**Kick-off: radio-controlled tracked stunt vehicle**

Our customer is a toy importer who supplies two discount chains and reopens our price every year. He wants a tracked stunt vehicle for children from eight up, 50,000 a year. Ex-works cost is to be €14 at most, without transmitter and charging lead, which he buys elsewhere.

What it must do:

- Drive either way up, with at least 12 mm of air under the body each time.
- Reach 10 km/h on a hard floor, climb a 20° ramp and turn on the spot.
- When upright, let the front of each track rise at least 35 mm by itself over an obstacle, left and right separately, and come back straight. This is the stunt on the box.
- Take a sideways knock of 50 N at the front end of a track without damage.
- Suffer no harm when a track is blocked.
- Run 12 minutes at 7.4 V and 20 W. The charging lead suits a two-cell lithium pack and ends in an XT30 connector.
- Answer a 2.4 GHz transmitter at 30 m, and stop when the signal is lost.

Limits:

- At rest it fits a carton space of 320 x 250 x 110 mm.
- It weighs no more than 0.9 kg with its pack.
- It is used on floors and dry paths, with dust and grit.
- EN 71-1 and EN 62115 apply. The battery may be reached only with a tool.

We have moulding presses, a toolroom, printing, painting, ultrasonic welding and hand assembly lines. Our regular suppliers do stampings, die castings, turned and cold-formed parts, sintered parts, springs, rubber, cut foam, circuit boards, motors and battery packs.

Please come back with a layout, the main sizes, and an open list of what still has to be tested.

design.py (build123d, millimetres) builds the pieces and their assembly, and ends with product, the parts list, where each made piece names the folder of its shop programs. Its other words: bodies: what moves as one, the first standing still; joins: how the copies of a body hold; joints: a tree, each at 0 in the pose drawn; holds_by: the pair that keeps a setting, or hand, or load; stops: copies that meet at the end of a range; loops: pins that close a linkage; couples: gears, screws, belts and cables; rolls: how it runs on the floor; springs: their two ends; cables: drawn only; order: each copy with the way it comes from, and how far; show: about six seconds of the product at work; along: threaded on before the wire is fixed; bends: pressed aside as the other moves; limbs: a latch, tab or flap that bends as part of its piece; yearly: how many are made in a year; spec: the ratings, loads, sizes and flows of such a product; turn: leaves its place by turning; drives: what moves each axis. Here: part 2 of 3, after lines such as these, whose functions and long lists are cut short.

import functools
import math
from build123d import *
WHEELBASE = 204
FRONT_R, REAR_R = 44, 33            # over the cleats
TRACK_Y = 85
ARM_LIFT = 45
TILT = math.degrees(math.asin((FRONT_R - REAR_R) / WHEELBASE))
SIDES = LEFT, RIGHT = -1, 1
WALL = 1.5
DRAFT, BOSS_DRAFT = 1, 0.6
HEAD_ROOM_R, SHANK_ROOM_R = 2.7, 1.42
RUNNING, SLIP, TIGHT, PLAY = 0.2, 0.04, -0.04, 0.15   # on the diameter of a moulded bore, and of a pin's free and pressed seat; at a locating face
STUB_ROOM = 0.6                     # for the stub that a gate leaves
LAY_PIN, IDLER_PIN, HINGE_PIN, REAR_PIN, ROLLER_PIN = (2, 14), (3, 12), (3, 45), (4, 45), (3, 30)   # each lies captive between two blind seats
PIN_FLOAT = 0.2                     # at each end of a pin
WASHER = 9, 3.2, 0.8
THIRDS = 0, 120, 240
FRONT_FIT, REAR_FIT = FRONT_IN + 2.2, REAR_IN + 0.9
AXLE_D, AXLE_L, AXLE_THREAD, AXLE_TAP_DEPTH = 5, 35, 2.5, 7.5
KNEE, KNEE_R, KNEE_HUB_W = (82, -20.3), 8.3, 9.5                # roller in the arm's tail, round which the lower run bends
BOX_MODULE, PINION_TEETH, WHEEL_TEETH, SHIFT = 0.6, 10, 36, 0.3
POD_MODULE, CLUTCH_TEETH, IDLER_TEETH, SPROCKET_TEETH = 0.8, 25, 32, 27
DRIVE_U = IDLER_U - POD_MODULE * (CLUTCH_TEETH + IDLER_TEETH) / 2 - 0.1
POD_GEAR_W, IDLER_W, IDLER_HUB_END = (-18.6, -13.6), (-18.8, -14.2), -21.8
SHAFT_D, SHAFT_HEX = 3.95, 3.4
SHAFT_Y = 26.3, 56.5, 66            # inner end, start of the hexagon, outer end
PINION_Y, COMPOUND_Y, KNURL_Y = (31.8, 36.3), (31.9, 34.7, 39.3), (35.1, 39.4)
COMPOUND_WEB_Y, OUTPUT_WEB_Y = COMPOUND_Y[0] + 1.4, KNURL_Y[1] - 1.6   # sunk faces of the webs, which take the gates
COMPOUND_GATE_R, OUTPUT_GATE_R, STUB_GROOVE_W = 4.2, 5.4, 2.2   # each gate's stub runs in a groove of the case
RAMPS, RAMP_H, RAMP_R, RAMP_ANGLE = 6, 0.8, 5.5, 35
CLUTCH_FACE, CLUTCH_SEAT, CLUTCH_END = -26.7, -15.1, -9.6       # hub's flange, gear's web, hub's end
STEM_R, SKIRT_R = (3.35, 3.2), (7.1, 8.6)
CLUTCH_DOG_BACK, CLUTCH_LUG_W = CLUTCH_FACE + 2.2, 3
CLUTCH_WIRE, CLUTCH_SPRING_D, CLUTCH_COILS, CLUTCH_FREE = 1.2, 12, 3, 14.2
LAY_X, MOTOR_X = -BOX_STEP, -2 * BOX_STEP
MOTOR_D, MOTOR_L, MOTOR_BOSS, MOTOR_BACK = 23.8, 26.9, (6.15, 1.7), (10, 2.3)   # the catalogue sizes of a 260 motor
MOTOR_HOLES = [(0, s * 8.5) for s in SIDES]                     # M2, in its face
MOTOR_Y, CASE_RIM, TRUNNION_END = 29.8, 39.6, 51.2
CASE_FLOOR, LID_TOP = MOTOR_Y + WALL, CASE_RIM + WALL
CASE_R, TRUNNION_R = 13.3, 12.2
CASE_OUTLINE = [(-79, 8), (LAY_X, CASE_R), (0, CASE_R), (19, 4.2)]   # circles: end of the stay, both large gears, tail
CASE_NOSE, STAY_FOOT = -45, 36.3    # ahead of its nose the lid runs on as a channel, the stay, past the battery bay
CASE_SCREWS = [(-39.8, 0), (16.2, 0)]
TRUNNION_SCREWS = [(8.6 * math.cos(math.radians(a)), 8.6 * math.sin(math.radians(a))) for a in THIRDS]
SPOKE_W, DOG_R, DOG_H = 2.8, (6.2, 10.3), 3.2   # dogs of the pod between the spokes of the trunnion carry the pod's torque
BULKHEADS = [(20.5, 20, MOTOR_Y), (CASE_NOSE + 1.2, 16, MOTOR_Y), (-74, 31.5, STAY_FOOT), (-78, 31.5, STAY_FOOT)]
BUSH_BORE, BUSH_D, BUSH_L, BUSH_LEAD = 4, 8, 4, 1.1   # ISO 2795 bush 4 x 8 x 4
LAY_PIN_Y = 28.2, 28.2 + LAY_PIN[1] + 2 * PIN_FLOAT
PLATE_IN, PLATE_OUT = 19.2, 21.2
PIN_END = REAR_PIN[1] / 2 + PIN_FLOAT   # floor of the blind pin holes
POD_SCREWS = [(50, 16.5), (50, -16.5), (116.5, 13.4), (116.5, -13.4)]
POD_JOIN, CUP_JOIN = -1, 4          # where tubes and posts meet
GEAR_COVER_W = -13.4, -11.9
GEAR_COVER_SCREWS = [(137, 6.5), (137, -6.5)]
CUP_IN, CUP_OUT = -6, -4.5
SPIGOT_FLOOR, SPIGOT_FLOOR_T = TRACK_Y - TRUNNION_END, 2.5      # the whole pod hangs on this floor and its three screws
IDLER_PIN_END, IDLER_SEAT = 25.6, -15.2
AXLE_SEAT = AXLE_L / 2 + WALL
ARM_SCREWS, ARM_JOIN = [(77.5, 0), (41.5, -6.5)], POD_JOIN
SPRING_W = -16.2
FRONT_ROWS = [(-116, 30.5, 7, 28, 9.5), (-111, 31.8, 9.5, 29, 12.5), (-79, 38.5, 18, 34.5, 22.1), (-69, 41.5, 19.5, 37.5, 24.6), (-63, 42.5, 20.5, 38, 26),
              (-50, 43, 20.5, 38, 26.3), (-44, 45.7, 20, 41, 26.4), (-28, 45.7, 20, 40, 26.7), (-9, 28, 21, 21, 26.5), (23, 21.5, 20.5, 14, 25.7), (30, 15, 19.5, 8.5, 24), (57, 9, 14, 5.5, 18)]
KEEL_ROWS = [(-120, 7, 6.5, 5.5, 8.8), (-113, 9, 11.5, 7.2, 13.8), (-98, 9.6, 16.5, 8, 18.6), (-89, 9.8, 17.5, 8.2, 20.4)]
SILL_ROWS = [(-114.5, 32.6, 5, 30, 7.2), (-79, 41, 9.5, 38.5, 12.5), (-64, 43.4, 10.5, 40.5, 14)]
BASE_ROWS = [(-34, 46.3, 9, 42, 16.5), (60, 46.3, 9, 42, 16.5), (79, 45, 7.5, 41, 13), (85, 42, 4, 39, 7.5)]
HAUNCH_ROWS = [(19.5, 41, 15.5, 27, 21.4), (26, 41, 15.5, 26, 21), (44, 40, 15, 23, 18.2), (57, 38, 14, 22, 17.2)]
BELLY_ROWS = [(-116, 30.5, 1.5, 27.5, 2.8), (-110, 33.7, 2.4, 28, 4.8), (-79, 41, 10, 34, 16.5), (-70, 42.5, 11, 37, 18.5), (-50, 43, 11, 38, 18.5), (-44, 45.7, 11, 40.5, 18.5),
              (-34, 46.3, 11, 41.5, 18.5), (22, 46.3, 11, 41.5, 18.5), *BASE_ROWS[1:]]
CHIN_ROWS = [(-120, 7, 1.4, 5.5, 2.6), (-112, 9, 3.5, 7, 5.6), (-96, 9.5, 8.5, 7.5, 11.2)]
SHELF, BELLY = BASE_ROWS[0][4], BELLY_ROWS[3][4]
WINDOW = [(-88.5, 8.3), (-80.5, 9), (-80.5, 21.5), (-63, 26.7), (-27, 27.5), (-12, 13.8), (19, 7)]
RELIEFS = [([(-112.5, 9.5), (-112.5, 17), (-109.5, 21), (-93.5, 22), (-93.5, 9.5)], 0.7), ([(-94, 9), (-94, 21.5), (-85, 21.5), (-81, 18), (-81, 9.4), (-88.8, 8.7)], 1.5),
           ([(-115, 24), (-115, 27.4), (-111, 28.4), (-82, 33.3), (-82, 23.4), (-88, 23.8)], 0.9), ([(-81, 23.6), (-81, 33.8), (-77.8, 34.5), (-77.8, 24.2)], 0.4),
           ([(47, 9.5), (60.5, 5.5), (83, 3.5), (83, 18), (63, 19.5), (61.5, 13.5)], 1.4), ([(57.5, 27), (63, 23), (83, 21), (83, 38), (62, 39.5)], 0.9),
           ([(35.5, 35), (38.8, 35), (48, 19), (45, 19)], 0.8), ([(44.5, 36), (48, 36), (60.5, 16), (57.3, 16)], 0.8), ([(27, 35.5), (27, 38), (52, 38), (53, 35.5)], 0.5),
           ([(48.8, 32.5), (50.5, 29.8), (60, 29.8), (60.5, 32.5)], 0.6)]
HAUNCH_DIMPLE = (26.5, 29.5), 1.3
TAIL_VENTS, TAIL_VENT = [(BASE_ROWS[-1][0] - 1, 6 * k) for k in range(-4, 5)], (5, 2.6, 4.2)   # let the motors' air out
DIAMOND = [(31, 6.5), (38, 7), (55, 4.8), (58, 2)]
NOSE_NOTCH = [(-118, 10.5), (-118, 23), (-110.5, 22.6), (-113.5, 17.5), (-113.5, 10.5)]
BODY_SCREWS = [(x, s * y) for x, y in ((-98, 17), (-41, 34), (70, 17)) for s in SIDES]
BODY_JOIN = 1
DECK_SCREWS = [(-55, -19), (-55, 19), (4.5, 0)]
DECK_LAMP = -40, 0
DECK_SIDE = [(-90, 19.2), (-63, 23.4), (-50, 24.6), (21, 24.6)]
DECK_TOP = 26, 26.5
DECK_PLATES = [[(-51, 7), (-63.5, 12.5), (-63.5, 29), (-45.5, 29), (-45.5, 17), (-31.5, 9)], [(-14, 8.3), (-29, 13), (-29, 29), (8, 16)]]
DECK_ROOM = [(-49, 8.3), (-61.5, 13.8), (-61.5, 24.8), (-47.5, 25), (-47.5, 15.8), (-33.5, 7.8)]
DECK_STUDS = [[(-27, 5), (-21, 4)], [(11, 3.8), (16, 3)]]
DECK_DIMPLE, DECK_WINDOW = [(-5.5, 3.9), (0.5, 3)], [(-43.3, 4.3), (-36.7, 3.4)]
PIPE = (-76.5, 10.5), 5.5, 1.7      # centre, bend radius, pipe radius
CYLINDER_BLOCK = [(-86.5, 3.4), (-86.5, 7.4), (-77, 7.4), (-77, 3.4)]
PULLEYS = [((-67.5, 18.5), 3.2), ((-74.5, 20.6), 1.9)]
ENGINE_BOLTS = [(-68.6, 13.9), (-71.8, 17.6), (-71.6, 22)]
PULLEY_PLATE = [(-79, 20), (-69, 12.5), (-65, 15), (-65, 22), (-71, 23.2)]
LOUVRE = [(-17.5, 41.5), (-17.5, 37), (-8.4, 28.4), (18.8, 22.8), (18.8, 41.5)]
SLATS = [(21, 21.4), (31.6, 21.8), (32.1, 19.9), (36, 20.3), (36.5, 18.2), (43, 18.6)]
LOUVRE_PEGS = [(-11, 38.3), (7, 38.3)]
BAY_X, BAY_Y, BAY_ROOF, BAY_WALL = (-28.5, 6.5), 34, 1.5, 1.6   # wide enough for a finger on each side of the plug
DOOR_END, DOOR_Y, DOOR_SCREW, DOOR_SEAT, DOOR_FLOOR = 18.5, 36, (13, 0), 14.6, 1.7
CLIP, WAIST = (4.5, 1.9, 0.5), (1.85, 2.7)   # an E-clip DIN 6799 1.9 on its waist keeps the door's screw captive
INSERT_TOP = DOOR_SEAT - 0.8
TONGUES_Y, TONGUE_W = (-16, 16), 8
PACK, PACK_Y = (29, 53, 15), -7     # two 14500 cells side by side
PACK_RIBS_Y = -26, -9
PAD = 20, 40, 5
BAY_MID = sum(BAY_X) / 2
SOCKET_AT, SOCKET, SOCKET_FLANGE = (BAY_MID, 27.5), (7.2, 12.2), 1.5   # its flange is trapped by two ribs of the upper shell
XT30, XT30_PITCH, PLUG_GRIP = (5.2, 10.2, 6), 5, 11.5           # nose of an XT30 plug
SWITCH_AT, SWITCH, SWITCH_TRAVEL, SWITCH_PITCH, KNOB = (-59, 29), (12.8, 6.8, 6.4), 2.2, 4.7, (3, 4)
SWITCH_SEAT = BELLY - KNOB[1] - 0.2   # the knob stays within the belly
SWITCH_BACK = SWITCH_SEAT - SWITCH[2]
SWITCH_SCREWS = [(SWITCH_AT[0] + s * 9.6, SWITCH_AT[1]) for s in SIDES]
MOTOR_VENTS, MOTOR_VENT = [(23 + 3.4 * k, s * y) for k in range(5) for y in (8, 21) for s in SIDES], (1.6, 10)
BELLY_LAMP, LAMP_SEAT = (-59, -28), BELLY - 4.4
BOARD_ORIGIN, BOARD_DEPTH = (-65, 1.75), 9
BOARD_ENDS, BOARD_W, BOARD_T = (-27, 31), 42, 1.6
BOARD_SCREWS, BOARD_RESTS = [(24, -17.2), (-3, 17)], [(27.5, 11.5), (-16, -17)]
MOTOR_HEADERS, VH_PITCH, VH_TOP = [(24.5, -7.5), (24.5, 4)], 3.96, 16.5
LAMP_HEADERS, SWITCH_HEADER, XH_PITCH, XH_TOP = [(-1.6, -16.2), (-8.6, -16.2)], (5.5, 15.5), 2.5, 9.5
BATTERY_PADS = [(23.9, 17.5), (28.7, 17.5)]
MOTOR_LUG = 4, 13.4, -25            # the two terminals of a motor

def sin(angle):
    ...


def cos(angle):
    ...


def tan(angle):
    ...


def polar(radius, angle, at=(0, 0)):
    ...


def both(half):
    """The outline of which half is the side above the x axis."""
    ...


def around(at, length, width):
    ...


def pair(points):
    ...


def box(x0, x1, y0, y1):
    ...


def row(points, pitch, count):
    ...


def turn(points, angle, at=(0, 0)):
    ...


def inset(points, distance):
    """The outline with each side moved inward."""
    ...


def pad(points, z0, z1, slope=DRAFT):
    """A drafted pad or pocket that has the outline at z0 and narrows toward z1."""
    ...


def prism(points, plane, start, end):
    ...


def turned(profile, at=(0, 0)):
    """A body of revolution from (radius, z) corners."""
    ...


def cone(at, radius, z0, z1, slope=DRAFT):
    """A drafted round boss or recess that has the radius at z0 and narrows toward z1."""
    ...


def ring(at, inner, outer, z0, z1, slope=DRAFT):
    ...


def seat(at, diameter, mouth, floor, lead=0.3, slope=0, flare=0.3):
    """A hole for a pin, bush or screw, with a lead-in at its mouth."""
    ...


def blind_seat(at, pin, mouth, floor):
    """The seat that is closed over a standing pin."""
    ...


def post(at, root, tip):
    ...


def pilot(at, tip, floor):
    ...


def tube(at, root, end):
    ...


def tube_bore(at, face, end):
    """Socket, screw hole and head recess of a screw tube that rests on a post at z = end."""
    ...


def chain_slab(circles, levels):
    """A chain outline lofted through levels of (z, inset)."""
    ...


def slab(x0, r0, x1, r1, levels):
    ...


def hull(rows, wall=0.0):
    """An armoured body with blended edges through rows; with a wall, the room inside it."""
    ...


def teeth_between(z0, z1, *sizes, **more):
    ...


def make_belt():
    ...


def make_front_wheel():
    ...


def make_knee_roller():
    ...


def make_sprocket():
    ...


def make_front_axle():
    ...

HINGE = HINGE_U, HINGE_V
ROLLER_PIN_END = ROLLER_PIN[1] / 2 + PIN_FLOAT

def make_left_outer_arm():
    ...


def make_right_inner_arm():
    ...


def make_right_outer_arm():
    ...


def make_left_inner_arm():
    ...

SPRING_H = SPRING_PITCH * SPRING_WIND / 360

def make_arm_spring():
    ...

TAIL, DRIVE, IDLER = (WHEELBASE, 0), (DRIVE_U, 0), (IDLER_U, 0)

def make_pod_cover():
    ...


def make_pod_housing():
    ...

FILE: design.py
def make_gear_cover():
    low, high = GEAR_COVER_W
    with BuildPart() as cover:
        add([slab(DRIVE_U, 16.2, WHEELBASE, 16.2, [(low, 0), (high, 0.1)]), pad(both([(133, 10), (151, 12)]), low, high, 3),
             slab(DRIVE_U, 15.8, WHEELBASE, 15.8, [(low + 0.1, 0), (-PLATE_IN, 0.1)]), cone(DRIVE, 13.6, high - 0.1, CUP_OUT, 5), post(DRIVE, CUP_OUT - 0.1, CUP_JOIN)])
        add([slab(DRIVE_U, 14.3, WHEELBASE, 14.3, [(-PLATE_IN, -0.1), (low, 0)]), cone(DRIVE, 12.2, low, CUP_IN, 5), pilot(DRIVE, CUP_JOIN, CUP_OUT + 0.3),
             cone(TAIL, 12.3, low, high, 0)] + [cone(at, SHANK_ROOM_R, low, high, 0) for at in GEAR_COVER_SCREWS], mode=Mode.SUBTRACT)
        add(cone(IDLER, 3.2, low + 0.1, IDLER_SEAT))
        add(seat(IDLER, IDLER_PIN[0] + SLIP, IDLER_SEAT, IDLER_PIN[1] + 2 * PIN_FLOAT - IDLER_PIN_END), mode=Mode.SUBTRACT)
    return cover.part


def make_idler_gear():
    low, high = IDLER_W
    with BuildPart() as gear:
        add([teeth_between(low, high, POD_MODULE, IDLER_TEETH, phase=0.5), cone((0, 0), 3.3, low, IDLER_HUB_END)])
        add([ring((0, 0), 3.3, 9.9, low, low + 1.5, 3), cone((0, 0), 9.9, high, IDLER_SEAT - 0.3, 3), seat((0, 0), IDLER_PIN[0] + RUNNING, IDLER_HUB_END, high)], mode=Mode.SUBTRACT)
    return gear.part


# ================================================================ slip clutch
def ramps(play):
    """The ramps between the clutch hub and its dog."""
    crest, foot = 0.25 + play, 0.25 + play + (RAMP_H + 0.1) / tan(RAMP_ANGLE)
    section = [(-foot, CLUTCH_FACE - 0.1), (foot, CLUTCH_FACE - 0.1), (crest, CLUTCH_FACE + RAMP_H + play), (-crest, CLUTCH_FACE + RAMP_H + play)]
    return [Rot(0, 0, 360 * k / RAMPS) * prism(section, Plane.YZ, 2.9, RAMP_R + 10 * play) for k in range(RAMPS)]


def stem_radius(z):
    return STEM_R[0] + (STEM_R[1] - STEM_R[0]) * (z - CLUTCH_FACE) / (CLUTCH_END - CLUTCH_FACE)


def make_clutch_hub():
    start, floor = SHAFT_Y[1] + 0.2 - TRACK_Y, SHAFT_Y[2] - TRACK_Y
    with BuildPart() as hub:
        add(turned([(0, start), (RAMP_R + 0.4, start), (RAMP_R + 0.45, CLUTCH_FACE), (STEM_R[0], CLUTCH_FACE), (STEM_R[1], CLUTCH_END), (0, CLUTCH_END)]))
        add(ramps(0))
        for z, play in ((start, 0.14), (floor - 2.8, -0.08), (floor, -0.08)):
            with BuildSketch(Plane.XY.offset(z)):
                RegularPolygon((SHAFT_HEX + play) / 2, 6, major_radius=False)
        loft(ruled=True, mode=Mode.SUBTRACT)
        add(pilot((0, 0), CLUTCH_END, floor + 1.3), mode=Mode.SUBTRACT)
    return hub.part


def clutch_lugs(play):
    return [turn(box(SKIRT_R[0] - 1, SKIRT_R[1] + 10 * play, -CLUTCH_LUG_W / 2 - play, CLUTCH_LUG_W / 2 + play), a + 30) for a in THIRDS]


def make_clutch_dog():
    with BuildPart() as dog:
        add([cone((0, 0), SKIRT_R[0] - 0.3, CLUTCH_DOG_BACK, CLUTCH_FACE)] + [pad(lug, CLUTCH_DOG_BACK, CLUTCH_FACE, BOSS_DRAFT) for lug in clutch_lugs(0)])
        add([cone((0, 0), STEM_R[0] + RUNNING / 2, CLUTCH_FACE, CLUTCH_DOG_BACK, 0)] + ramps(0.03), mode=Mode.SUBTRACT)
    return dog.part


def make_clutch_gear():
    (low, high), skirt, boss = POD_GEAR_W, CLUTCH_FACE + 0.3, CLUTCH_SEAT - 4
    bore = lambda z: (stem_radius(z) + RUNNING / 2, z)
    with BuildPart() as gear:
        add([teeth_between(low, high, POD_MODULE, CLUTCH_TEETH), cone((0, 0), SKIRT_R[1], low + 0.1, skirt), cone((0, 0), 4.9, high - 0.1, CLUTCH_END)])
        add([cone((0, 0), SKIRT_R[0], skirt, CLUTCH_SEAT)] + [pad(slot, skirt, CLUTCH_DOG_BACK + RAMP_H + 0.7) for slot in clutch_lugs(0.15)], mode=Mode.SUBTRACT)
        add(cone((0, 0), CLUTCH_SPRING_D / 2 - CLUTCH_WIRE - 0.15, CLUTCH_SEAT + 0.1, boss))
        add(turned([(0, boss), bore(boss), bore(CLUTCH_END), (0, CLUTCH_END)]), mode=Mode.SUBTRACT)
    return gear.part


def make_clutch_spring():
    with BuildPart() as spring:
        with BuildSketch():
            Circle(CLUTCH_SPRING_D / 2)
            Circle(CLUTCH_SPRING_D / 2 - CLUTCH_WIRE, mode=Mode.SUBTRACT)
        extrude(amount=CLUTCH_SEAT - CLUTCH_DOG_BACK)
    return spring.part


# ================================================================ gearbox
MOTOR, LAY = (MOTOR_X, 0), (LAY_X, 0)
MOTOR_SCREWS = [(MOTOR_X + x, y) for x, y in MOTOR_HOLES]


def stub_groove(at, radius, face, way):
    """The groove in which the stub of a gear's gate runs free."""
    return ring(at, radius - STUB_GROOVE_W / 2, radius + STUB_GROOVE_W / 2, face, face + way * STUB_ROOM, 15)


def make_gear_case():
    """The plate to which the motor is screwed; its can stands bare in the air of the body."""
    out = 0, 0
    with BuildPart() as case:
        add(chain_slab(CASE_OUTLINE, [(MOTOR_Y, 0.05), (CASE_FLOOR, 0.1)]) & pad(box(CASE_NOSE, 30, -20, 20), MOTOR_Y, CASE_RIM))
        add([post(at, CASE_FLOOR - 0.1, CASE_RIM) for at in CASE_SCREWS] + [cone(out, BUSH_D / 2 + 1.7, MOTOR_Y, SHAFT_Y[0] - 1.6),
             cone(LAY, 2.6, MOTOR_Y, LAY_PIN_Y[0] - 1.4) - cone(MOTOR, MOTOR_D / 2 + 0.1, MOTOR_Y, LAY_PIN_Y[0] - 2, -BOSS_DRAFT)])
        add([seat(MOTOR, MOTOR_BOSS[0] + 0.1, MOTOR_Y, CASE_FLOOR), seat(LAY, LAY_PIN[0] + TIGHT / 2, CASE_FLOOR, LAY_PIN_Y[0]),
             seat(out, BUSH_D - 0.08, CASE_FLOOR, CASE_FLOOR - BUSH_L, BUSH_LEAD), cone(out, 2.4, CASE_FLOOR, SHAFT_Y[0] - 0.1)]
            + [cone(at, 1.1, MOTOR_Y, CASE_FLOOR, 0) for at in MOTOR_SCREWS] + [pilot(at, CASE_RIM, CASE_FLOOR + 0.1) for at in CASE_SCREWS], mode=Mode.SUBTRACT)
        add(stub_groove(LAY, COMPOUND_GATE_R, CASE_FLOOR, -1), mode=Mode.SUBTRACT)
    return case.part


def make_case_lid():
    """One channel from the stay's end to the tail: its walls close the gears in, and carry the pod's moments to the bulkheads."""
    out = 0, 0
    skin = chain_slab(CASE_OUTLINE, [(CASE_FLOOR, 0.1), (CASE_RIM, 0), (LID_TOP - 0.8, 0.03), (LID_TOP, 0.8)])
    with BuildPart() as lid:
        add(skin)
        add(chain_slab(CASE_OUTLINE, [(CASE_FLOOR, WALL - 0.1), (CASE_RIM, WALL)]) - pad(box(CASE_NOSE, CASE_NOSE + WALL, -20, 20), CASE_RIM, CASE_FLOOR, BOSS_DRAFT), mode=Mode.SUBTRACT)
        add(prism([(CASE_NOSE - 0.3, CASE_FLOOR), (CASE_NOSE - 0.9, STAY_FOOT), (-100, STAY_FOOT), (-100, CASE_FLOOR)], Plane.XZ, -20, 20), mode=Mode.SUBTRACT)
        add([cone(LAY, 2.6, LID_TOP - 0.1, LAY_PIN_Y[1] + 1.3)] + [tube(at, CASE_RIM + 0.1, CASE_RIM) for at in CASE_SCREWS])
        # the trunnion on which the pod sits
        add([ring(out, TRUNNION_R - 1.7, TRUNNION_R, LID_TOP - 0.1, TRUNNION_END, 0.7), cone(out, BUSH_D / 2 + 1.5, LID_TOP - 0.1, TRUNNION_END, BOSS_DRAFT)]
            + [pad(turn(box(4.4, TRUNNION_R - 1, -SPOKE_W, SPOKE_W), a), LID_TOP - 0.1, TRUNNION_END, BOSS_DRAFT) for a in THIRDS])
        add([seat(out, BUSH_D - 0.08, TRUNNION_END, TRUNNION_END - BUSH_L, BUSH_LEAD), cone(out, 3.2, TRUNNION_END - BUSH_L, LID_TOP), cone(out, 2.3, CASE_RIM, LID_TOP, 0), blind_seat(LAY, LAY_PIN, CASE_RIM, LAY_PIN_Y[1])]
            + [pilot(at, TRUNNION_END, LID_TOP + 0.5) for at in TRUNNION_SCREWS] + [tube_bore(at, LID_TOP + 0.1, CASE_RIM) for at in CASE_SCREWS], mode=Mode.SUBTRACT)
        add(stub_groove(out, OUTPUT_GATE_R, CASE_RIM, 1), mode=Mode.SUBTRACT)
    return lid.part


def make_pinion():
    with BuildPart() as pinion:
        add(teeth_between(*PINION_Y, BOX_MODULE, PINION_TEETH, SHIFT))
        add(seat((0, 0), 1.95, *PINION_Y), mode=Mode.SUBTRACT)
    return pinion.part


def make_compound_gear():
    low, step, high = COMPOUND_Y
    with BuildPart() as gear:
        add([teeth_between(low, step, BOX_MODULE, WHEEL_TEETH, -SHIFT, 0.5), teeth_between(step, high, BOX_MODULE, PINION_TEETH, SHIFT), cone((0, 0), 2.4, low + 0.1, CASE_FLOOR + 0.2)])
        add([ring((0, 0), 2.6, 8.2, low, COMPOUND_WEB_Y, 3), cone((0, 0), (LAY_PIN[0] + PLAY) / 2, CASE_FLOOR, high, 0)], mode=Mode.SUBTRACT)
    return gear.part


def make_output_gear():
    low, high = KNURL_Y
    with BuildPart() as gear:
        add([teeth_between(low, high - 0.3, BOX_MODULE, WHEEL_TEETH, -SHIFT, 0.5), cone((0, 0), 4.2, low, high, 0)])
        add([ring((0, 0), 4.2, 8.2, low, low + 1.3, 3), ring((0, 0), 4.2, 8.2, high - 0.3, OUTPUT_WEB_Y, 3), seat((0, 0), SHAFT_D - 0.08, high, low)], mode=Mode.SUBTRACT)
    return gear.part


def make_output_shaft():
    start, step, end = SHAFT_Y
    r = SHAFT_D / 2
    with BuildPart() as shaft:
        add(turned([(0, start), (r - 0.3, start), (r, start + 0.3), (r, step), (0, step)]))
        with BuildSketch(Plane.XY.offset(step)):
            RegularPolygon(SHAFT_HEX / 2, 6, major_radius=False)
        extrude(amount=end - step)
    return shaft.part


# ================================================================ where the pods, the drives and the body stand
POD = {s: Location(Plane((-WHEELBASE / 2, s * TRACK_Y, FRONT_R), x_dir=(cos(TILT), 0, -sin(TILT)), z_dir=(0, s, 0))) for s in SIDES}
OVER = Rot(180, 0, 0)
GEARBOX = {s: POD[s] * Pos(DRIVE_U, 0, -TRACK_Y) for s in SIDES}
DRIVE_X, SEAM_Z = -WHEELBASE / 2 + DRIVE_U * cos(TILT), FRONT_R - DRIVE_U * sin(TILT)
UPPER = Pos(0, 0, SEAM_Z)
LOWER = UPPER * OVER


# ================================================================ body
def trunnion_seats():
    """The half-round openings in which the shells clamp the trunnions."""
    with BuildPart() as seats:
        for s in SIDES:
            with Locations((DRIVE_X, s * (LID_TOP + 5), 0)):
                Cylinder(TRUNNION_R + 0.03, 9, rotation=(90, 0, 0))
    return seats.part


def cradles(shell, limit):
    """The bulkheads in whose notches the gearboxes lie, with a lead-in at each notch's mouth."""
    place = shell.inverse() * GEARBOX[LEFT]
    outline, ribs = place * chain_slab(CASE_OUTLINE, [(-50, -PLAY), (50, -PLAY)]), []
    for along, end, face in BULKHEADS:
        middle = (place * Pos(along, 0)).position
        tip = max(0.1, middle.Z + 0.3)
        flank = [(1.1, tip - 0.1), (0.2, tip + 1), (0.05, tip + 14)]
        notch = [(face - gap, z) for gap, z in flank] + [(LID_TOP + gap, z) for gap, z in reversed(flank)]
        for s in SIDES:
            room = prism([(s * y, z) for y, z in notch], Plane.YZ, middle.X - 2, middle.X + 2) & outline
            ribs.append((pad(box(middle.X - 0.6, middle.X + 0.6, s * end, s * 48), tip, 27, -BOSS_DRAFT) - room) & limit)
    return ribs


def tail_vents():
    return [pad(around(at, *TAIL_VENT[:2]), 0, TAIL_VENT[2], 3) for at in TAIL_VENTS]


def make_upper_shell():
    hulls = FRONT_ROWS, KEEL_ROWS, SILL_ROWS, BASE_ROWS, HAUNCH_ROWS
    skin, room, limit = (hull(hulls[0], wall) + [hull(rows, wall) for rows in hulls[1:]] for wall in (0, WALL, WALL / 2))
    reliefs = [(p, lift) for outline, lift in RELIEFS for p in pair(outline)] + [(both(DIAMOND), 0.7)]
    floor = SHELF - WALL - 0.2
    with BuildPart() as shell:
        add(skin)
        for outline, lift in reliefs:
            add(pad(outline, 5, 30, 1.5) & (Pos(0, 0, lift) * skin))
        add([pad(p, 7.6, 18, -3) - Pos(0, 0, -0.8) * hull(FRONT_ROWS) for p in pair(NOSE_NOTCH)], mode=Mode.SUBTRACT)
        add([cone((HAUNCH_DIMPLE[0][0], s * HAUNCH_DIMPLE[0][1]), HAUNCH_DIMPLE[1], 15, 23, -3) - Pos(0, 0, -0.5) * hull(HAUNCH_ROWS) for s in SIDES], mode=Mode.SUBTRACT)
        add(room, mode=Mode.SUBTRACT)
        # the well of the deck panel
        add(pad(inset(both(WINDOW), -1.6), floor, 30, -DRAFT) & limit)
        add(pad(both(WINDOW), SHELF, 30, -DRAFT), mode=Mode.SUBTRACT)
        # posts, ribs and holes
        add([post(at, 27, -BODY_JOIN) & limit for at in BODY_SCREWS] + cradles(UPPER, limit)
            + [pad(around((SOCKET_AT[0], SOCKET_AT[1] + s * (SOCKET[1] / 2 + 0.85)), SOCKET[0], 1.1), BAY_ROOF + BAY_WALL + SOCKET_FLANGE + 0.1, 27, -BOSS_DRAFT) & limit for s in SIDES])
        add([pilot(at, -BODY_JOIN, depth) for at, depth in zip(BODY_SCREWS, (14, 14, 22, 22, 12.5, 12.5))] + [cone(at, SHANK_ROOM_R, floor, SHELF, 0) for at in DECK_SCREWS]
            + [cone(DECK_LAMP, 1.54, floor, SHELF, 0), trunnion_seats(), *tail_vents()] + [seat((x, s * y), 3.08, SHELF, floor) for x, y in LOUVRE_PEGS for s in SIDES], mode=Mode.SUBTRACT)
    return shell.part

def make_deck():
    outline = [(min(x, WINDOW[-1][0] - STUB_ROOM), y) for x, y in inset(both(WINDOW), 0.15)]   # its gate is at the rear end
    slope = lambda lift: prism([(-90, SHELF), *[(x, z + lift) for x, z in DECK_SIDE], (21, SHELF)], Plane.XZ, -30, 30)
    (x0, z0), (x1, z1) = DECK_SIDE[:2]
    bay = lambda x: z0 + (x - x0) * (z1 - z0) / (x1 - x0)
    level, (centre, bend, pipe) = DECK_SIDE[-1][1], PIPE
    path = [(centre[0] - 4, centre[1] + bend + 2)] + [polar(bend + 1, a, (centre[0], centre[1] + 1)) for a in (90, 60, 30, 0)] + [(centre[0] + bend + 1, 3.2)]
    back = [(centre[0] + bend + 1 - 2 * pipe, 3.2)] + [polar(bend + 1 - 2 * pipe, a, (centre[0], centre[1] + 1)) for a in (0, 45, 90)] + [(centre[0] - 4, centre[1] + bend + 2 - 2 * pipe)]
    with BuildPart() as deck:
        add(slope(0))
        add([pad(both(plate), level - 2, top, 20) for plate, top in zip(DECK_PLATES, DECK_TOP)] + [pad(both(stud), level - 0.1, level + 1, 15) for stud in DECK_STUDS])
        # the dummy engine in the front bay
        for shape, lift in ((path + back, 1.7), (CYLINDER_BLOCK, 1.5), (PULLEY_PLATE, 0.6)):
            add([pad(p, z0, 26, 4) & slope(lift) for p in pair(shape)])
        add([pad(box(-89, -63, -0.8, 0.8), z0 - 0.5, 26, 2) & slope(0.7), cone((-57.5, 0), 1.4, z1, level + 0.3, 20)]
            + [cone((x, s * y), r, bay(x) - 0.5, bay(x) + 1.7, 10) for (x, y), r in PULLEYS for s in SIDES])
        add([cone((x, s * y), r - 1.3, bay(x) + 1.8, bay(x) + 1.1, 10) for (x, y), r in PULLEYS for s in SIDES] + [pad(both(DECK_DIMPLE), DECK_TOP[1] + 0.1, DECK_TOP[1] - 0.9, 15)], mode=Mode.SUBTRACT)
        add([cone((x, s * y), 0.7, bay(x), bay(x) + 1.5, 10) for x, y in ENGINE_BOLTS + [PULLEYS[0][0]] for s in SIDES])
        add(pad(outline, SHELF, 30), mode=Mode.INTERSECT)
        # hollows and screw posts
        add([pad(inset(outline, 1.6), SHELF, 30) & slope(-WALL), pad(both(DECK_ROOM), level - 3, DECK_TOP[0] - WALL, 10)], mode=Mode.SUBTRACT)
        add([post(at, DECK_TOP[0] - 1, SHELF) for at in DECK_SCREWS])
        add([pilot(at, SHELF, level) for at in DECK_SCREWS] + [pad(both(DECK_WINDOW), DECK_TOP[0] + 0.1, level - 1, 10)], mode=Mode.SUBTRACT)
    return deck.part


@functools.cache
def make_right_louvre():
    steps = lambda lift: prism([(SLATS[0][0], SHELF - 1), *[(y + lift, z + lift) for y, z in SLATS], (SLATS[-1][0], SHELF - 1)], Plane.YZ, -20, 20)
    with BuildPart() as louvre:
        add(steps(0))
        add(pad(LOUVRE, SHELF, 24, 6), mode=Mode.INTERSECT)
        add(pad(inset(LOUVRE, 1.7), SHELF, 24, 6) & steps(-1.6) & pad(box(-20, 20, 19, SLATS[3][0] - 1.3), SHELF, 24), mode=Mode.SUBTRACT)
        add([turned([(0, SHELF + 0.1), (1.5, SHELF + 0.1), (1.5, SHELF - 2.4), (1.2, SHELF - 2.8), (0, SHELF - 2.8)], at) for at in LOUVRE_PEGS])
    return louvre.part


def make_left_louvre():
    with BuildPart() as louvre:
        add(make_right_louvre())
        mirror(about=Plane.XZ, mode=Mode.REPLACE)
    return louvre.part


FLOOR = BELLY - WALL


def under(at, origin=(0, 0)):
    """A place in plan, as the lower shell has it: that shell is drawn belly up."""
    return origin[0] + at[0], -origin[1] - at[1]


def floor_at(x):
    """The inside of the belly, which rises toward the tail."""
    (x0, *_, z0), (x1, *_, z1) = BELLY_ROWS[7:9]
    return FLOOR + max(x - x0, 0) * (z1 - z0) / (x1 - x0)


def tongue_slots():
    return [pad(box(BAY_X[0] - 2.2, BAY_X[0] + 1, y - TONGUE_W / 2 - 0.3, y + TONGUE_W / 2 + 0.3), FLOOR, -BAY_ROOF - BAY_WALL, -DRAFT) for y in TONGUES_Y]


def make_lower_shell():
    skin, room, limit = (hull(BELLY_ROWS, wall) + hull(CHIN_ROWS, wall) for wall in (0, WALL, WALL / 2))
    bay, switch, lamp = box(*BAY_X, -BAY_Y, BAY_Y), under(SWITCH_AT), under(BELLY_LAMP)
    stop, beside = -PACK_Y - PACK[1] / 2 - 0.3, PACK[0] / 2 + 0.2
    boards = [under(at, BOARD_ORIGIN) for at in BOARD_SCREWS + BOARD_RESTS]
    with BuildPart() as shell:
        add(skin)
        add(room, mode=Mode.SUBTRACT)
        add(cradles(LOWER, limit))
        # battery bay, with the rebate and the screw boss of its door
        add([pad(inset(bay, -BAY_WALL), FLOOR + 0.1, -BAY_ROOF - BAY_WALL), pad(box(BAY_X[0] + 1.5, DOOR_END + 2, -DOOR_Y - 2, DOOR_Y + 2), FLOOR + 0.1, FLOOR - 1.6),
             cone(DOOR_SCREW, 6.1, FLOOR, DOOR_SEAT - 1.6), cone(DOOR_SCREW, 3.6, DOOR_SEAT, INSERT_TOP - 6.7)])
        add([pad(bay, FLOOR, -BAY_ROOF), pad(box(BAY_X[0], DOOR_END + 0.2, -DOOR_Y - 0.2, DOOR_Y + 0.2), FLOOR, BELLY, -2), cone(DOOR_SCREW, 4.6, FLOOR, DOOR_SEAT, 3),
             cone(DOOR_SCREW, CLIP[0] / 2 + 0.25, DOOR_SEAT, INSERT_TOP, 3), cone(DOOR_SCREW, 1.75, DOOR_SEAT, INSERT_TOP - 5.2, 0),
             prism(around(under(SOCKET_AT), SOCKET[0] + RUNNING, SOCKET[1] + RUNNING), Plane.XY, -BAY_ROOF - BAY_WALL, 0)] + tongue_slots(), mode=Mode.SUBTRACT)
        add([pad(around((BAY_MID, stop - 0.7), 20, 1.4), -BAY_ROOF - 0.1, 2)]
            + [pad(around((BAY_MID + s * (beside + 1.7), -y), 3.4, 1.6), -BAY_ROOF - 0.1, 9, BOSS_DRAFT) for y in PACK_RIBS_Y for s in SIDES])
        # screw tubes, posts, the lamp's boss and vents
        add([tube(at, BELLY, BODY_JOIN) & limit for at in BODY_SCREWS] + [post(at, BELLY, BOARD_DEPTH) & limit for at in boards]
            + [cone(lamp, 3, FLOOR + 0.1, LAMP_SEAT)])
        add([tube_bore(at, BELLY + 0.1, BODY_JOIN) for at in BODY_SCREWS] + [pilot(at, BOARD_DEPTH, depth) for at, depth in zip(boards, (16.5, 16.5, 16.5, 13))] + [trunnion_seats(), cone(lamp, 1.54, LAMP_SEAT, BELLY, 0)]
            + [pad(around(at, *MOTOR_VENT), floor_at(at[0]) - 0.3, BELLY + 0.1, -2) for at in MOTOR_VENTS], mode=Mode.SUBTRACT)
        # the switch's pocket, posts and finger dish
        add([pad(around(switch, SWITCH[0] + 3.2, SWITCH[1] + 3.2), FLOOR + 0.1, SWITCH_SEAT - 2)] + [post(under(at), BELLY, SWITCH_BACK) & limit for at in SWITCH_SCREWS])
        add([pad(around(switch, SWITCH[0] + RUNNING, SWITCH[1] + RUNNING), SWITCH_SEAT, SWITCH_SEAT - 2, -DRAFT), pad(around(switch, 13, 8.2), BELLY, SWITCH_SEAT + WALL, 20),
             pad(around(switch, KNOB[0] + SWITCH_TRAVEL + 1, KNOB[0] + 0.8), SWITCH_SEAT, BELLY, -2)] + [pilot(under(at), SWITCH_BACK, FLOOR - 1) for at in SWITCH_SCREWS], mode=Mode.SUBTRACT)
    return shell.part


def make_battery_door():
    with BuildPart() as door:
        add([pad(box(BAY_X[0] + 0.25, DOOR_END, -DOOR_Y, DOOR_Y), FLOOR, BELLY, 10), cone(DOOR_SCREW, 4.2, FLOOR + 0.1, DOOR_SEAT, 3)]
            + [pad(box(BAY_X[0] - 3, BAY_X[0] + 3, y - TONGUE_W / 2, y + TONGUE_W / 2), FLOOR, FLOOR - 1.6, 5) for y in TONGUES_Y])
        add([cone(DOOR_SCREW, HEAD_ROOM_R + 0.1, BELLY, DOOR_SEAT + DOOR_FLOOR, 2), cone(DOOR_SCREW, 1.35, DOOR_SEAT, BELLY, 0)]
            + [pad(grip, BELLY, BELLY - 0.3, 20) for grip in row(box(-10, -8.5, -12, 12), (3, 0), 4)], mode=Mode.SUBTRACT)
    return door.part


def make_battery_pad():
    with BuildPart() as part:
        with BuildSketch():
            RectangleRounded(*PAD[:2], 3)
        extrude(amount=PAD[2])
    return part.part


def header_pins(at, pitch=XH_PITCH):
    return [(at[0], at[1] + s * pitch / 2) for s in SIDES]


def make_receiver_board():
    holes = [(BOARD_SCREWS, 2.7), (BATTERY_PADS, 1.6), ([p for at in MOTOR_HEADERS for p in header_pins(at, VH_PITCH)], 1.7), ([p for at in LAMP_HEADERS + [SWITCH_HEADER] for p in header_pins(at)], 1)]
    with BuildPart() as board:
        with BuildSketch():
            Polygon(*box(*BOARD_ENDS, -BOARD_W / 2, BOARD_W / 2), align=None)
            for places, diameter in holes:
                with Locations(*places):
                    Circle(diameter / 2, mode=Mode.SUBTRACT)
        extrude(amount=BOARD_T)
    return board.part


# ================================================================ bought parts
def cross_recess(top, size):
    return [pad(turn(box(-size, size, -0.35, 0.35), a), top, top - 1.2, 8) for a in (0, 90)]


def make_tapping_screw():
    with BuildPart() as screw:
        add(turned([(0, -8), (0.25, -8), (1.3, -5.92), (1.3, 0), (2.45, 0), (2.45, 1.25), (1.65, 2.16), (0, 2.16)]))
        add(cross_recess(2.16, 1.3), mode=Mode.SUBTRACT)
    return screw.part


def make_machine_screw(diameter, length, waist=None):
    """ISO 7045; a captive screw has a waist (diameter, length) under its head."""
    r, head = diameter / 2, round(0.83 * diameter, 1)
    neck = [(r, -waist[1]), (waist[0] / 2, -waist[1]), (waist[0] / 2, 0)] if waist else [(r, 0)]
    with BuildPart() as screw:
        add(turned([(0, -length), (0.76 * r, -length), (r, 0.24 * r - length), *neck, (diameter, 0), (diameter, 0.45 * head), (1.18 * r, head), (0, head)]))
        add(cross_recess(head, r - 0.05), mode=Mode.SUBTRACT)
    return screw.part


def make_clip():
    outer, groove, thickness = CLIP
    with BuildPart() as clip:
        with BuildSketch():
            Circle(outer / 2)
            Circle(groove / 2, mode=Mode.SUBTRACT)
            Rectangle(outer, 0.86 * groove, align=(Align.MIN, Align.CENTER), mode=Mode.SUBTRACT)
        extrude(amount=thickness)
    return clip.part


def make_pin(diameter, length):
    with BuildPart() as pin:
        Cylinder(diameter / 2, length, align=(Align.CENTER, Align.CENTER, Align.MIN))
        chamfer(pin.edges().filter_by(GeomType.CIRCLE), diameter / 10)
    return pin.part


def make_sleeve(outer, bore, z0, z1):
    with BuildPart() as sleeve:
        add(ring((0, 0), bore / 2, outer / 2, z0, z1, 0))
    return sleeve.part


def make_motor():
    (x, y, z), back = MOTOR_LUG, -MOTOR_L - MOTOR_BACK[1]
    with BuildPart() as motor:
        add([cone((0, 0), MOTOR_D / 2, 0, -MOTOR_L, 0), cone((0, 0), MOTOR_BOSS[0] / 2, 0, MOTOR_BOSS[1], 0), cone((0, 0), MOTOR_BACK[0] / 2, -MOTOR_L, back, 0)]
            + [prism(box(s * x - 1, s * x + 1, 9, y), Plane.XY, z - 0.2, z + 0.2) for s in SIDES])
        add([cone((0, 0), 8.3, -4.5, -20, 0), cone((0, 0), 1.02, back + 0.5, MOTOR_BOSS[1], 0)] + [cone(at, 1, 0, -3.5, 0) for at in MOTOR_HOLES], mode=Mode.SUBTRACT)
    return motor.part


def make_rotor():
    with BuildPart() as rotor:
        add(turned([(0, -28.6), (1, -28.6), (1, -19.9), (8, -19.9), (8, -4.6), (1, -4.6), (1, 8.6), (0, 8.6)]))
    return rotor.part


def make_lamp():
    with BuildPart() as lamp:
        add([cone((0, 0), 1.9, 0, 1, 0), cone((0, 0), 1.5, 1, 3.66, 0)] + [prism(around((s * 1.25, 0), 0.5, 0.5), Plane.XY, -4, 0) for s in SIDES])
        with Locations((0, 0, 3.66)):
            Sphere(1.5)
    return lamp.part


def make_battery():
    with BuildPart() as pack:
        with BuildSketch(Plane.XZ):
            RectangleRounded(PACK[0], PACK[2], 6.5)
        extrude(amount=PACK[1] / 2, both=True)
    return pack.part


def make_battery_socket():
    top = XT30[2] + 1 - BAY_WALL
    with BuildPart() as socket:
        add([prism(around((0, 0), *SOCKET), Plane.XY, -BAY_WALL, top), prism(around((0, 0), SOCKET[0] + 2, SOCKET[1] + 3), Plane.XY, 0, SOCKET_FLANGE)]
            + [cone(at, 1.3, top, top + 3, 0) for at in header_pins((0, 0), XT30_PITCH)])
        add(prism(plug_nose(0), Plane.XY, -BAY_WALL, top - 1), mode=Mode.SUBTRACT)
    return socket.part


def plug_nose(grow):
    """The outline of an XT30, keyed by two chamfers."""
    x, y = XT30[0] / 2 + grow, XT30[1] / 2 + grow
    return [(-x, -y), (x, -y), (x, y - 1.5), (x - 1.5, y), (1.5 - x, y), (-x, y - 1.5)]


def make_battery_plug():
    grip = XT30[0] + 0.6, XT30[1] + 0.6
    with BuildPart() as plug:
        add([prism(plug_nose(0.01), Plane.XY, -BAY_WALL, XT30[2] - BAY_WALL), prism(around((0, 0), *grip), Plane.XY, -BAY_WALL - PLUG_GRIP, -BAY_WALL)]
            + [prism(around((0, 0), grip[0] + 0.8, grip[1]), Plane.XY, z, z + 1) for z in (2.5 * k - BAY_WALL - PLUG_GRIP for k in range(3))])
    return plug.part


def make_motor_header():
    with BuildPart() as header:
        add([prism(box(-2, 4.8, -3.93, 3.93), Plane.XY, 0, 3.2), prism(box(-3.7, -2, -2.73, 2.73), Plane.XY, 0, 8.5)] + [prism(around(at, 1.14, 1.14), Plane.XY, -3.7, 10.9) for at in header_pins((0, 0), VH_PITCH)])
    return header.part


def make_motor_plug():
    with BuildPart() as plug:
        add([prism(box(-2, 4.4, -3.93, 3.93), Plane.XY, 3.2, VH_TOP), prism(box(-4.8, -2, -2, 2), Plane.XY, 9, 10.2), prism(box(-4.8, -3.7, -2, 2), Plane.XY, 5.5, 14)])
        add([prism(around(at, 1.12, 1.12), Plane.XY, 3.2, 11.2) for at in header_pins((0, 0), VH_PITCH)], mode=Mode.SUBTRACT)
    return plug.part


def make_header():
    with BuildPart() as header:
        add([prism(around((0, 0), 5.75, 7.4), Plane.XY, 0, 7)] + [prism(around(at, 0.64, 0.64), Plane.XY, -3.4, 0) for at in header_pins((0, 0))])
        add([prism(around((0, 0), 4.1, 5.7), Plane.XY, 1.8, 7), prism(around((-2.5, 0), 1, 1.4), Plane.XY, 2.5, 7)], mode=Mode.SUBTRACT)
    return header.part


def make_plug():
    with BuildPart() as plug:
        add([prism(around((0, 0), 4.12, 5.72), Plane.XY, 1.8, XH_TOP), prism(around((-2.3, 0), 0.8, 1.2), Plane.XY, 3, XH_TOP), prism(around((0, 0), 4.12, 7.3), Plane.XY, XH_TOP - 1, XH_TOP)])
    return plug.part


def make_switch():
    length, width, height = SWITCH
    with BuildPart() as switch:
        add([prism(around((0, 0), length, width), Plane.XY, 0, height)] + [prism(around((s * SWITCH_PITCH / 2, 0), 1.3, 0.8), Plane.XY, height, height + 4) for s in SIDES])
        add([prism(around((0, 0), 7 + SWITCH_TRAVEL, 4.6), Plane.XY, 0.6, 3.1), prism(around((0, 0), 3.2 + SWITCH_TRAVEL, 3.2), Plane.XY, 0, 0.6)], mode=Mode.SUBTRACT)
    return switch.part


def make_switch_slider():
    with BuildPart() as slider:
        add([prism(around((0, 0), 7, 4.5), Plane.XY, 0.62, 3.08), prism(around((0, 0), KNOB[0], KNOB[0]), Plane.XY, -KNOB[1], 0.62)])
    return slider.part


# ================================================================ assembly
BOARD_AT = UPPER * Pos(*BOARD_ORIGIN, -BOARD_DEPTH)
ON_BOARD = BOARD_AT * Pos(0, 0, BOARD_T)
HINGE_AT, KNEE_AT = ({s: POD[s] * Pos(u, -s * v) for s in SIDES} for u, v in (HINGE, KNEE))
UPRIGHT = {LEFT: Location(), RIGHT: Rot(0, 0, 180)}
MOTOR_AT = {s: GEARBOX[s] * Pos(MOTOR_X, 0, MOTOR_Y) * UPRIGHT[s] for s in SIDES}
SPRING_AT = {LEFT: HINGE_AT[LEFT] * Pos(0, 0, SPRING_W), RIGHT: HINGE_AT[RIGHT] * Pos(0, 0, SPRING_W + SPRING_H) * OVER}
LAMP_AT = [UPPER * Pos(*DECK_LAMP, SHELF - WALL - 1.2), LOWER * Pos(*under(BELLY_LAMP), LAMP_SEAT - 1)]
SOCKET_PLACE, SWITCH_PLACE = UPPER * Pos(*SOCKET_AT, BAY_ROOF + BAY_WALL), UPPER * Pos(*SWITCH_AT, -SWITCH_SEAT)
PACK_PLACE = UPPER * Pos(BAY_MID, PACK_Y, BAY_ROOF - PACK[2] / 2)
VH_AT = [ON_BOARD * Pos(*at) for at in MOTOR_HEADERS]
# The lamps' headers face the other way than the switch's: their pin 1, with the red lead, is the anode
XH_AT = [ON_BOARD * Pos(*at) * Rot(0, 0, 180) for at in LAMP_HEADERS] + [ON_BOARD * Pos(*SWITCH_HEADER)]

if __name__ == "__main__":
    belt, wheel, roller, sprocket, axle, arm_spring = make_belt(), make_front_wheel(), make_knee_roller(), make_sprocket(), make_front_axle(), make_arm_spring()
    cover, housing, gear_cover, idler = make_pod_cover(), make_pod_housing(), make_gear_cover(), make_idler_gear()
    clutch_hub, clutch_dog, clutch_gear, clutch_spring = make_clutch_hub(), make_clutch_dog(), make_clutch_gear(), make_clutch_spring()
    case, lid, pinion, compound, output_gear, shaft = make_gear_case(), make_case_lid(), make_pinion(), make_compound_gear(), make_output_gear(), make_output_shaft()
    motor, rotor, lamp, header, plug, motor_header, motor_plug = make_motor(), make_rotor(), make_lamp(), make_header(), make_plug(), make_motor_header(), make_motor_plug()
    screw, axle_screw, motor_screw = make_tapping_screw(), make_machine_screw(AXLE_THREAD, 6), make_machine_screw(2, 4)
    bush, washer = make_sleeve(BUSH_D, BUSH_BORE, 0, BUSH_L), make_sleeve(*WASHER[:2], 0, WASHER[2])
    lay_pin, idler_pin, hinge_pin, rear_pin, roller_pin = (make_pin(*size) for size in (LAY_PIN, IDLER_PIN, HINGE_PIN, REAR_PIN, ROLLER_PIN))
    assembly = Compound(children=[
        LOWER * make_lower_shell(),  # Lower shell-1
        UPPER * make_upper_shell(),  # Upper shell-1
        UPPER * make_deck(),  # Deck panel-1
        UPPER * make_left_louvre(),  # Left louvre-1
        UPPER * make_right_louvre(),  # Right louvre-1
        LOWER * make_battery_door(),  # Battery door-1
        UPPER * Pos(BAY_MID, PACK_Y, -FLOOR) * make_battery_pad(),  # Battery pad-1
        BOARD_AT * make_receiver_board(),  # Receiver board-1
        *[POD[s] * belt for s in SIDES],  # Belt
        *[POD[s] * cover for s in SIDES],  # Pod cover
        *[POD[s] * OVER * housing for s in SIDES],  # Pod housing
        POD[LEFT] * make_left_outer_arm(),  # Left outer arm-1
        POD[LEFT] * OVER * make_left_inner_arm(),  # Left inner arm-1
        POD[RIGHT] * make_right_outer_arm(),  # Right outer arm-1
        POD[RIGHT] * OVER * make_right_inner_arm(),  # Right inner arm-1
        *[SPRING_AT[s] * arm_spring for s in SIDES],  # Arm spring
        *[POD[s] * wheel for s in SIDES],  # Front wheel
        *[KNEE_AT[s] * roller for s in SIDES],  # Knee roller
        *[POD[s] * axle for s in SIDES],  # Front axle
        *[POD[s] * Pos(*TAIL) * sprocket for s in SIDES],  # Sprocket
        *[POD[s] * Pos(*IDLER) * idler for s in SIDES],  # Idler gear
        *[POD[s] * gear_cover for s in SIDES],  # Gear cover
        *[POD[s] * Pos(*DRIVE) * clutch_hub for s in SIDES],  # Clutch hub
        *[POD[s] * Pos(*DRIVE) * clutch_dog for s in SIDES],  # Clutch dog
        *[POD[s] * Pos(*DRIVE) * clutch_gear for s in SIDES],  # Clutch gear
        *[POD[s] * Pos(*DRIVE, CLUTCH_DOG_BACK) * clutch_spring for s in SIDES],  # Clutch spring
        *[GEARBOX[s] * case for s in SIDES],  # Gear case
        *[GEARBOX[s] * lid for s in SIDES],  # Case lid
        *[GEARBOX[s] * Pos(MOTOR_X, 0) * pinion for s in SIDES],  # Pinion
        *[GEARBOX[s] * Pos(LAY_X, 0) * compound for s in SIDES],  # Compound gear
        *[GEARBOX[s] * output_gear for s in SIDES],  # Output gear
        *[GEARBOX[s] * shaft for s in SIDES],  # Output shaft
        *[MOTOR_AT[s] * motor for s in SIDES],  # Motor
        *[MOTOR_AT[s] * rotor for s in SIDES],  # Motor rotor
        *[GEARBOX[s] * Pos(0, 0, end - BUSH_L) * bush for s in SIDES for end in (CASE_FLOOR, TRUNNION_END)],  # Bush
        *[GEARBOX[s] * Pos(LAY_X, 0, LAY_PIN_Y[0] + PIN_FLOAT) * lay_pin for s in SIDES],  # Gear pin
        *[POD[s] * Pos(*IDLER, PIN_FLOAT - IDLER_PIN_END) * idler_pin for s in SIDES],  # Idler pin
        *[HINGE_AT[s] * Pos(0, 0, PIN_FLOAT - PIN_END) * hinge_pin for s in SIDES],  # Hinge pin
        *[KNEE_AT[s] * Pos(0, 0, PIN_FLOAT - ROLLER_PIN_END) * roller_pin for s in SIDES],  # Roller pin
        *[POD[s] * Pos(*TAIL, PIN_FLOAT - PIN_END) * rear_pin for s in SIDES],  # Rear pin
        *[POD[s] * Pos(*DRIVE, CLUTCH_END) * washer for s in SIDES],  # Clutch washer
        *[POD[s] * Pos(*DRIVE, CLUTCH_END + WASHER[2]) * screw for s in SIDES],  # Clutch screw
        *[GEARBOX[s] * Pos(*at, CASE_FLOOR) * motor_screw for s in SIDES for at in MOTOR_SCREWS],  # Motor screw
        *[GEARBOX[s] * Pos(*at, LID_TOP) * screw for s in SIDES for at in CASE_SCREWS],  # Case screw
        *[GEARBOX[s] * Pos(*at, TRUNNION_END + SPIGOT_FLOOR_T) * screw for s in SIDES for at in TRUNNION_SCREWS],  # Spigot screw
        *[POD[s] * Pos(*at, GEAR_COVER_W[1]) * screw for s in SIDES for at in GEAR_COVER_SCREWS],  # Gear cover screw
        *[POD[s] * Pos(u, -s * v, ARM_JOIN + WALL) * screw for s in SIDES for u, v in ARM_SCREWS],  # Arm screw
        *[POD[s] * Pos(*at, end + WALL) * screw for s in SIDES for at, end in zip(POD_SCREWS + [DRIVE], [POD_JOIN] * 4 + [CUP_JOIN])],  # Pod screw
        *[POD[s] * face * Pos(0, 0, AXLE_SEAT) * axle_screw for s in SIDES for face in (OVER, Location())],  # Axle screw
        *[LOWER * Pos(*at, BODY_JOIN + WALL) * screw for at in BODY_SCREWS],  # Body screw
        *[UPPER * Pos(*at, SHELF - WALL - 0.2) * OVER * screw for at in DECK_SCREWS],  # Deck screw
        *[ON_BOARD * Pos(*at) * screw for at in BOARD_SCREWS],  # Board screw
        LOWER * Pos(*DOOR_SCREW, DOOR_SEAT + DOOR_FLOOR) * make_machine_screw(2.5, 6, WAIST),  # Door screw-1
        LOWER * Pos(*DOOR_SCREW, DOOR_SEAT - CLIP[2] - 0.1) * make_clip(),  # Door clip-1
        LOWER * Pos(*DOOR_SCREW, INSERT_TOP) * make_sleeve(3.5, 2.5, -4, 0),  # Door insert-1
        PACK_PLACE * make_battery(),  # Battery-1
        SOCKET_PLACE * make_battery_socket(),  # Battery socket-1
        SOCKET_PLACE * make_battery_plug(),  # Battery plug-1
        SWITCH_PLACE * make_switch(),  # Power switch-1
        SWITCH_PLACE * Pos(-SWITCH_TRAVEL / 2, 0) * make_switch_slider(),  # Switch slider-1
        *[UPPER * Pos(*at, -SWITCH_BACK) * washer for at in SWITCH_SCREWS],  # Switch washer
        *[UPPER * Pos(*at, WASHER[2] - SWITCH_BACK) * screw for at in SWITCH_SCREWS],  # Switch screw
        *[place * lamp for place in LAMP_AT],  # Lamp
        *[place * motor_header for place in VH_AT],  # Motor header
        *[place * motor_plug for place in VH_AT],  # Motor plug
        *[place * header for place in XH_AT],  # Board header
        *[place * plug for place in XH_AT],  # Lead plug
    ])


# ================================================================ product
NAME, NUMBER = {LEFT: "left", RIGHT: "right"}, {LEFT: 1, RIGHT: 2}
FORWARD, UP, DOWN = [0, -1, 0], [0, 0, 1], [0, 0, -1]


def one(name, side):
    return f"{name}-{NUMBER[side]}"


def some(name, side, count):
    return [f"{name}-{(NUMBER[side] - 1) * count + k + 1}" for k in range(count)]


def every(name, count):
    return [f"{name}-{k + 1}" for k in range(count)]


def arm(which, side):
    return f"{NAME[side].title()} {which} arm-1"


def spot(place, *at):
    return [round(v, 3) for v in (place * Pos(*at)).position]


def made(folder, material, finish, **more):
    return {"folder": folder, "material": material, "finish": finish, **more}


def bodies(s):
    n = NAME[s]
    # Clutch gear, dog and spring turn with the shaft only until the dog ratchets over the hub's ramps
    return {f"{n} arm": [arm("outer", s), arm("inner", s), one("Front axle", s), one("Roller pin", s), *some("Axle screw", s, 2), *some("Arm screw", s, 2)],
            f"{n} front wheel": [one("Front wheel", s)], f"{n} knee roller": [one("Knee roller", s)], f"{n} sprocket": [one("Sprocket", s)], f"{n} idler gear": [one("Idler gear", s)],
            f"{n} output shaft": [one(p, s) for p in ("Output shaft", "Output gear", "Clutch hub", "Clutch dog", "Clutch gear", "Clutch spring", "Clutch washer", "Clutch screw")],
            f"{n} compound gear": [one("Compound gear", s)], f"{n} rotor": [one("Motor rotor", s), one("Pinion", s)]}


def joints(s):
    n = NAME[s]
    hinge = lambda name, moves, place, on="frame": {"name": f"{n} {name}", "type": "hinge", "on": on, "moves": f"{n} {moves}", "at": spot(place, 0, 0, 0), "axis": FORWARD}
    return [hinge("track", "sprocket", POD[s] * Pos(*TAIL)), {**hinge("arm lift", "arm", HINGE_AT[s]), "axis": [0, 1, 0], "range": [0, ARM_LIFT]},
            hinge("front wheel", "front wheel", POD[s], f"{n} arm"), hinge("knee roller", "knee roller", KNEE_AT[s], f"{n} arm"),
            hinge("idler gear", "idler gear", POD[s] * Pos(*IDLER)), hinge("output shaft", "output shaft", GEARBOX[s] * Pos(0, 0, CASE_RIM)),
            hinge("compound gear", "compound gear", GEARBOX[s] * Pos(*LAY, COMPOUND_Y[1])), hinge("rotor", "rotor", MOTOR_AT[s])]


def couples(s):
    n = NAME[s]
    mesh = lambda follows, drive, ratio, a, b: {"follows": f"{n} {follows}", "drive": f"{n} {drive}", "ratio": ratio, "between": [one(a, s), one(b, s)]}
    return [mesh("idler gear", "track", -SPROCKET_TEETH / IDLER_TEETH, "Idler gear", "Sprocket"), mesh("output shaft", "idler gear", -IDLER_TEETH / CLUTCH_TEETH, "Clutch gear", "Idler gear"),
            mesh("compound gear", "output shaft", -WHEEL_TEETH / PINION_TEETH, "Compound gear", "Output gear"), mesh("rotor", "compound gear", -WHEEL_TEETH / PINION_TEETH, "Pinion", "Compound gear"),
            {"follows": f"{n} front wheel", "drive": f"{n} track", "between": [one("Front wheel", s), one("Sprocket", s)], "belt": one("Belt", s), "ratio": round(REAR_FIT / FRONT_FIT, 2)}]


def joins(s):
    inner, outer = some("Bush", s, 2)
    # Pinion and output gear sit on knurls, the clutch hub on a hexagon; pins, bushes and hub are also shut in by their neighbours.
    # The pins are pressed in only to stand straight while the gears go on: cover or lid then carries their other end.
    pairs = [("Pinion", "Motor rotor"), ("Output gear", "Output shaft"), ("Clutch hub", "Output shaft"), ("Gear pin", "Gear case"), ("Idler pin", "Pod housing"), ("Hinge pin", "Pod housing"), ("Rear pin", "Pod housing")]
    return [[one(a, s), one(b, s), "press"] for a, b in pairs] + [[inner, one("Gear case", s), "press"], [outer, one("Case lid", s), "press"], [f"{NAME[s].title()} louvre-1", "Upper shell-1", "glue"]]


def put_from(s, copies, travel, way=1):
    """A step from that side of the vehicle; way = -1 comes from the other."""
    return {"put": copies if isinstance(copies, list) else [copies if copies[0] == "@" else one(copies, s)], "from": [0, way * s, 0], "travel": travel}


def gearbox_steps(s):
    """One gearbox is built up from the motor outward; its teeth and its pin get PTFE grease before the lid goes on."""
    n, (inner_bush, outer_bush), put = NAME[s], some("Bush", s, 2), functools.partial(put_from, s)
    return [{"group": f"{n} output", "steps": [{"put": [one("Output shaft", s)]}, put("Output gear", 20, -1)]},
            {"group": f"{n} lid", "steps": [{"put": [one("Case lid", s)]}, put([outer_bush], 8)]},
            {"group": f"{n} gearbox", "steps": [
                {"put": [one("Gear case", s)]}, put([inner_bush, one("Gear pin", s)], 16), put([one("Motor", s), one("Motor rotor", s)], 16, -1), put(some("Motor screw", s, 2), 14), put("Pinion", 12),
                put("Compound gear", 14), put(f"@{n} output", 18), put(f"@{n} lid", 38), put(some("Case screw", s, 2), 36)]}]


def pod_steps(s):
    """One pod is built up on its trunnion, with the closed body lying on its other side; ramps, teeth, pins and axle get PTFE grease."""
    n, (inner_screw, outer_screw), put = NAME[s], some("Axle screw", s, 2), functools.partial(put_from, s)
    return [{"group": f"{n} housing", "steps": [{"put": [one("Pod housing", s)]}, put([one("Idler pin", s), one("Hinge pin", s), one("Rear pin", s)], 30)]},
            {"group": f"{n} clutch", "steps": [{"put": [one("Clutch hub", s)]}, put("Clutch dog", 20), put("Clutch spring", 18), put("Clutch gear", 20), put("Clutch washer", 5), put("Clutch screw", 12)]},
            {"group": f"{n} inner arm", "steps": [{"put": [arm("inner", s)]}, put([one("Front axle", s), one("Roller pin", s)], 25), put([inner_screw], 14, -1)]},
            put(f"@{n} housing", 26), put(some("Spigot screw", s, 3), 45), put(f"@{n} clutch", 32), put("Idler gear", 48), put("Gear cover", 45), put(some("Gear cover screw", s, 2), 45), put("Sprocket", 45),
            put(f"@{n} inner arm", 50), put("Arm spring", 42), put([one("Front wheel", s), one("Knee roller", s)], 40), put([arm("outer", s)], 28), put([outer_screw, *some("Arm screw", s, 2)], 32),
            put("Pod cover", 28), put(some("Pod screw", s, 5), 36),
            {"put": [one("Belt", s)], "in_place": "wound"}]   # the closed belt is stretched on last, over the cover's guards


def lead(colour, *through, d=1.6):
    return {"d": d, "finish": f"{colour} plastic", "through": [["frame", at, way] for at, way in through]}
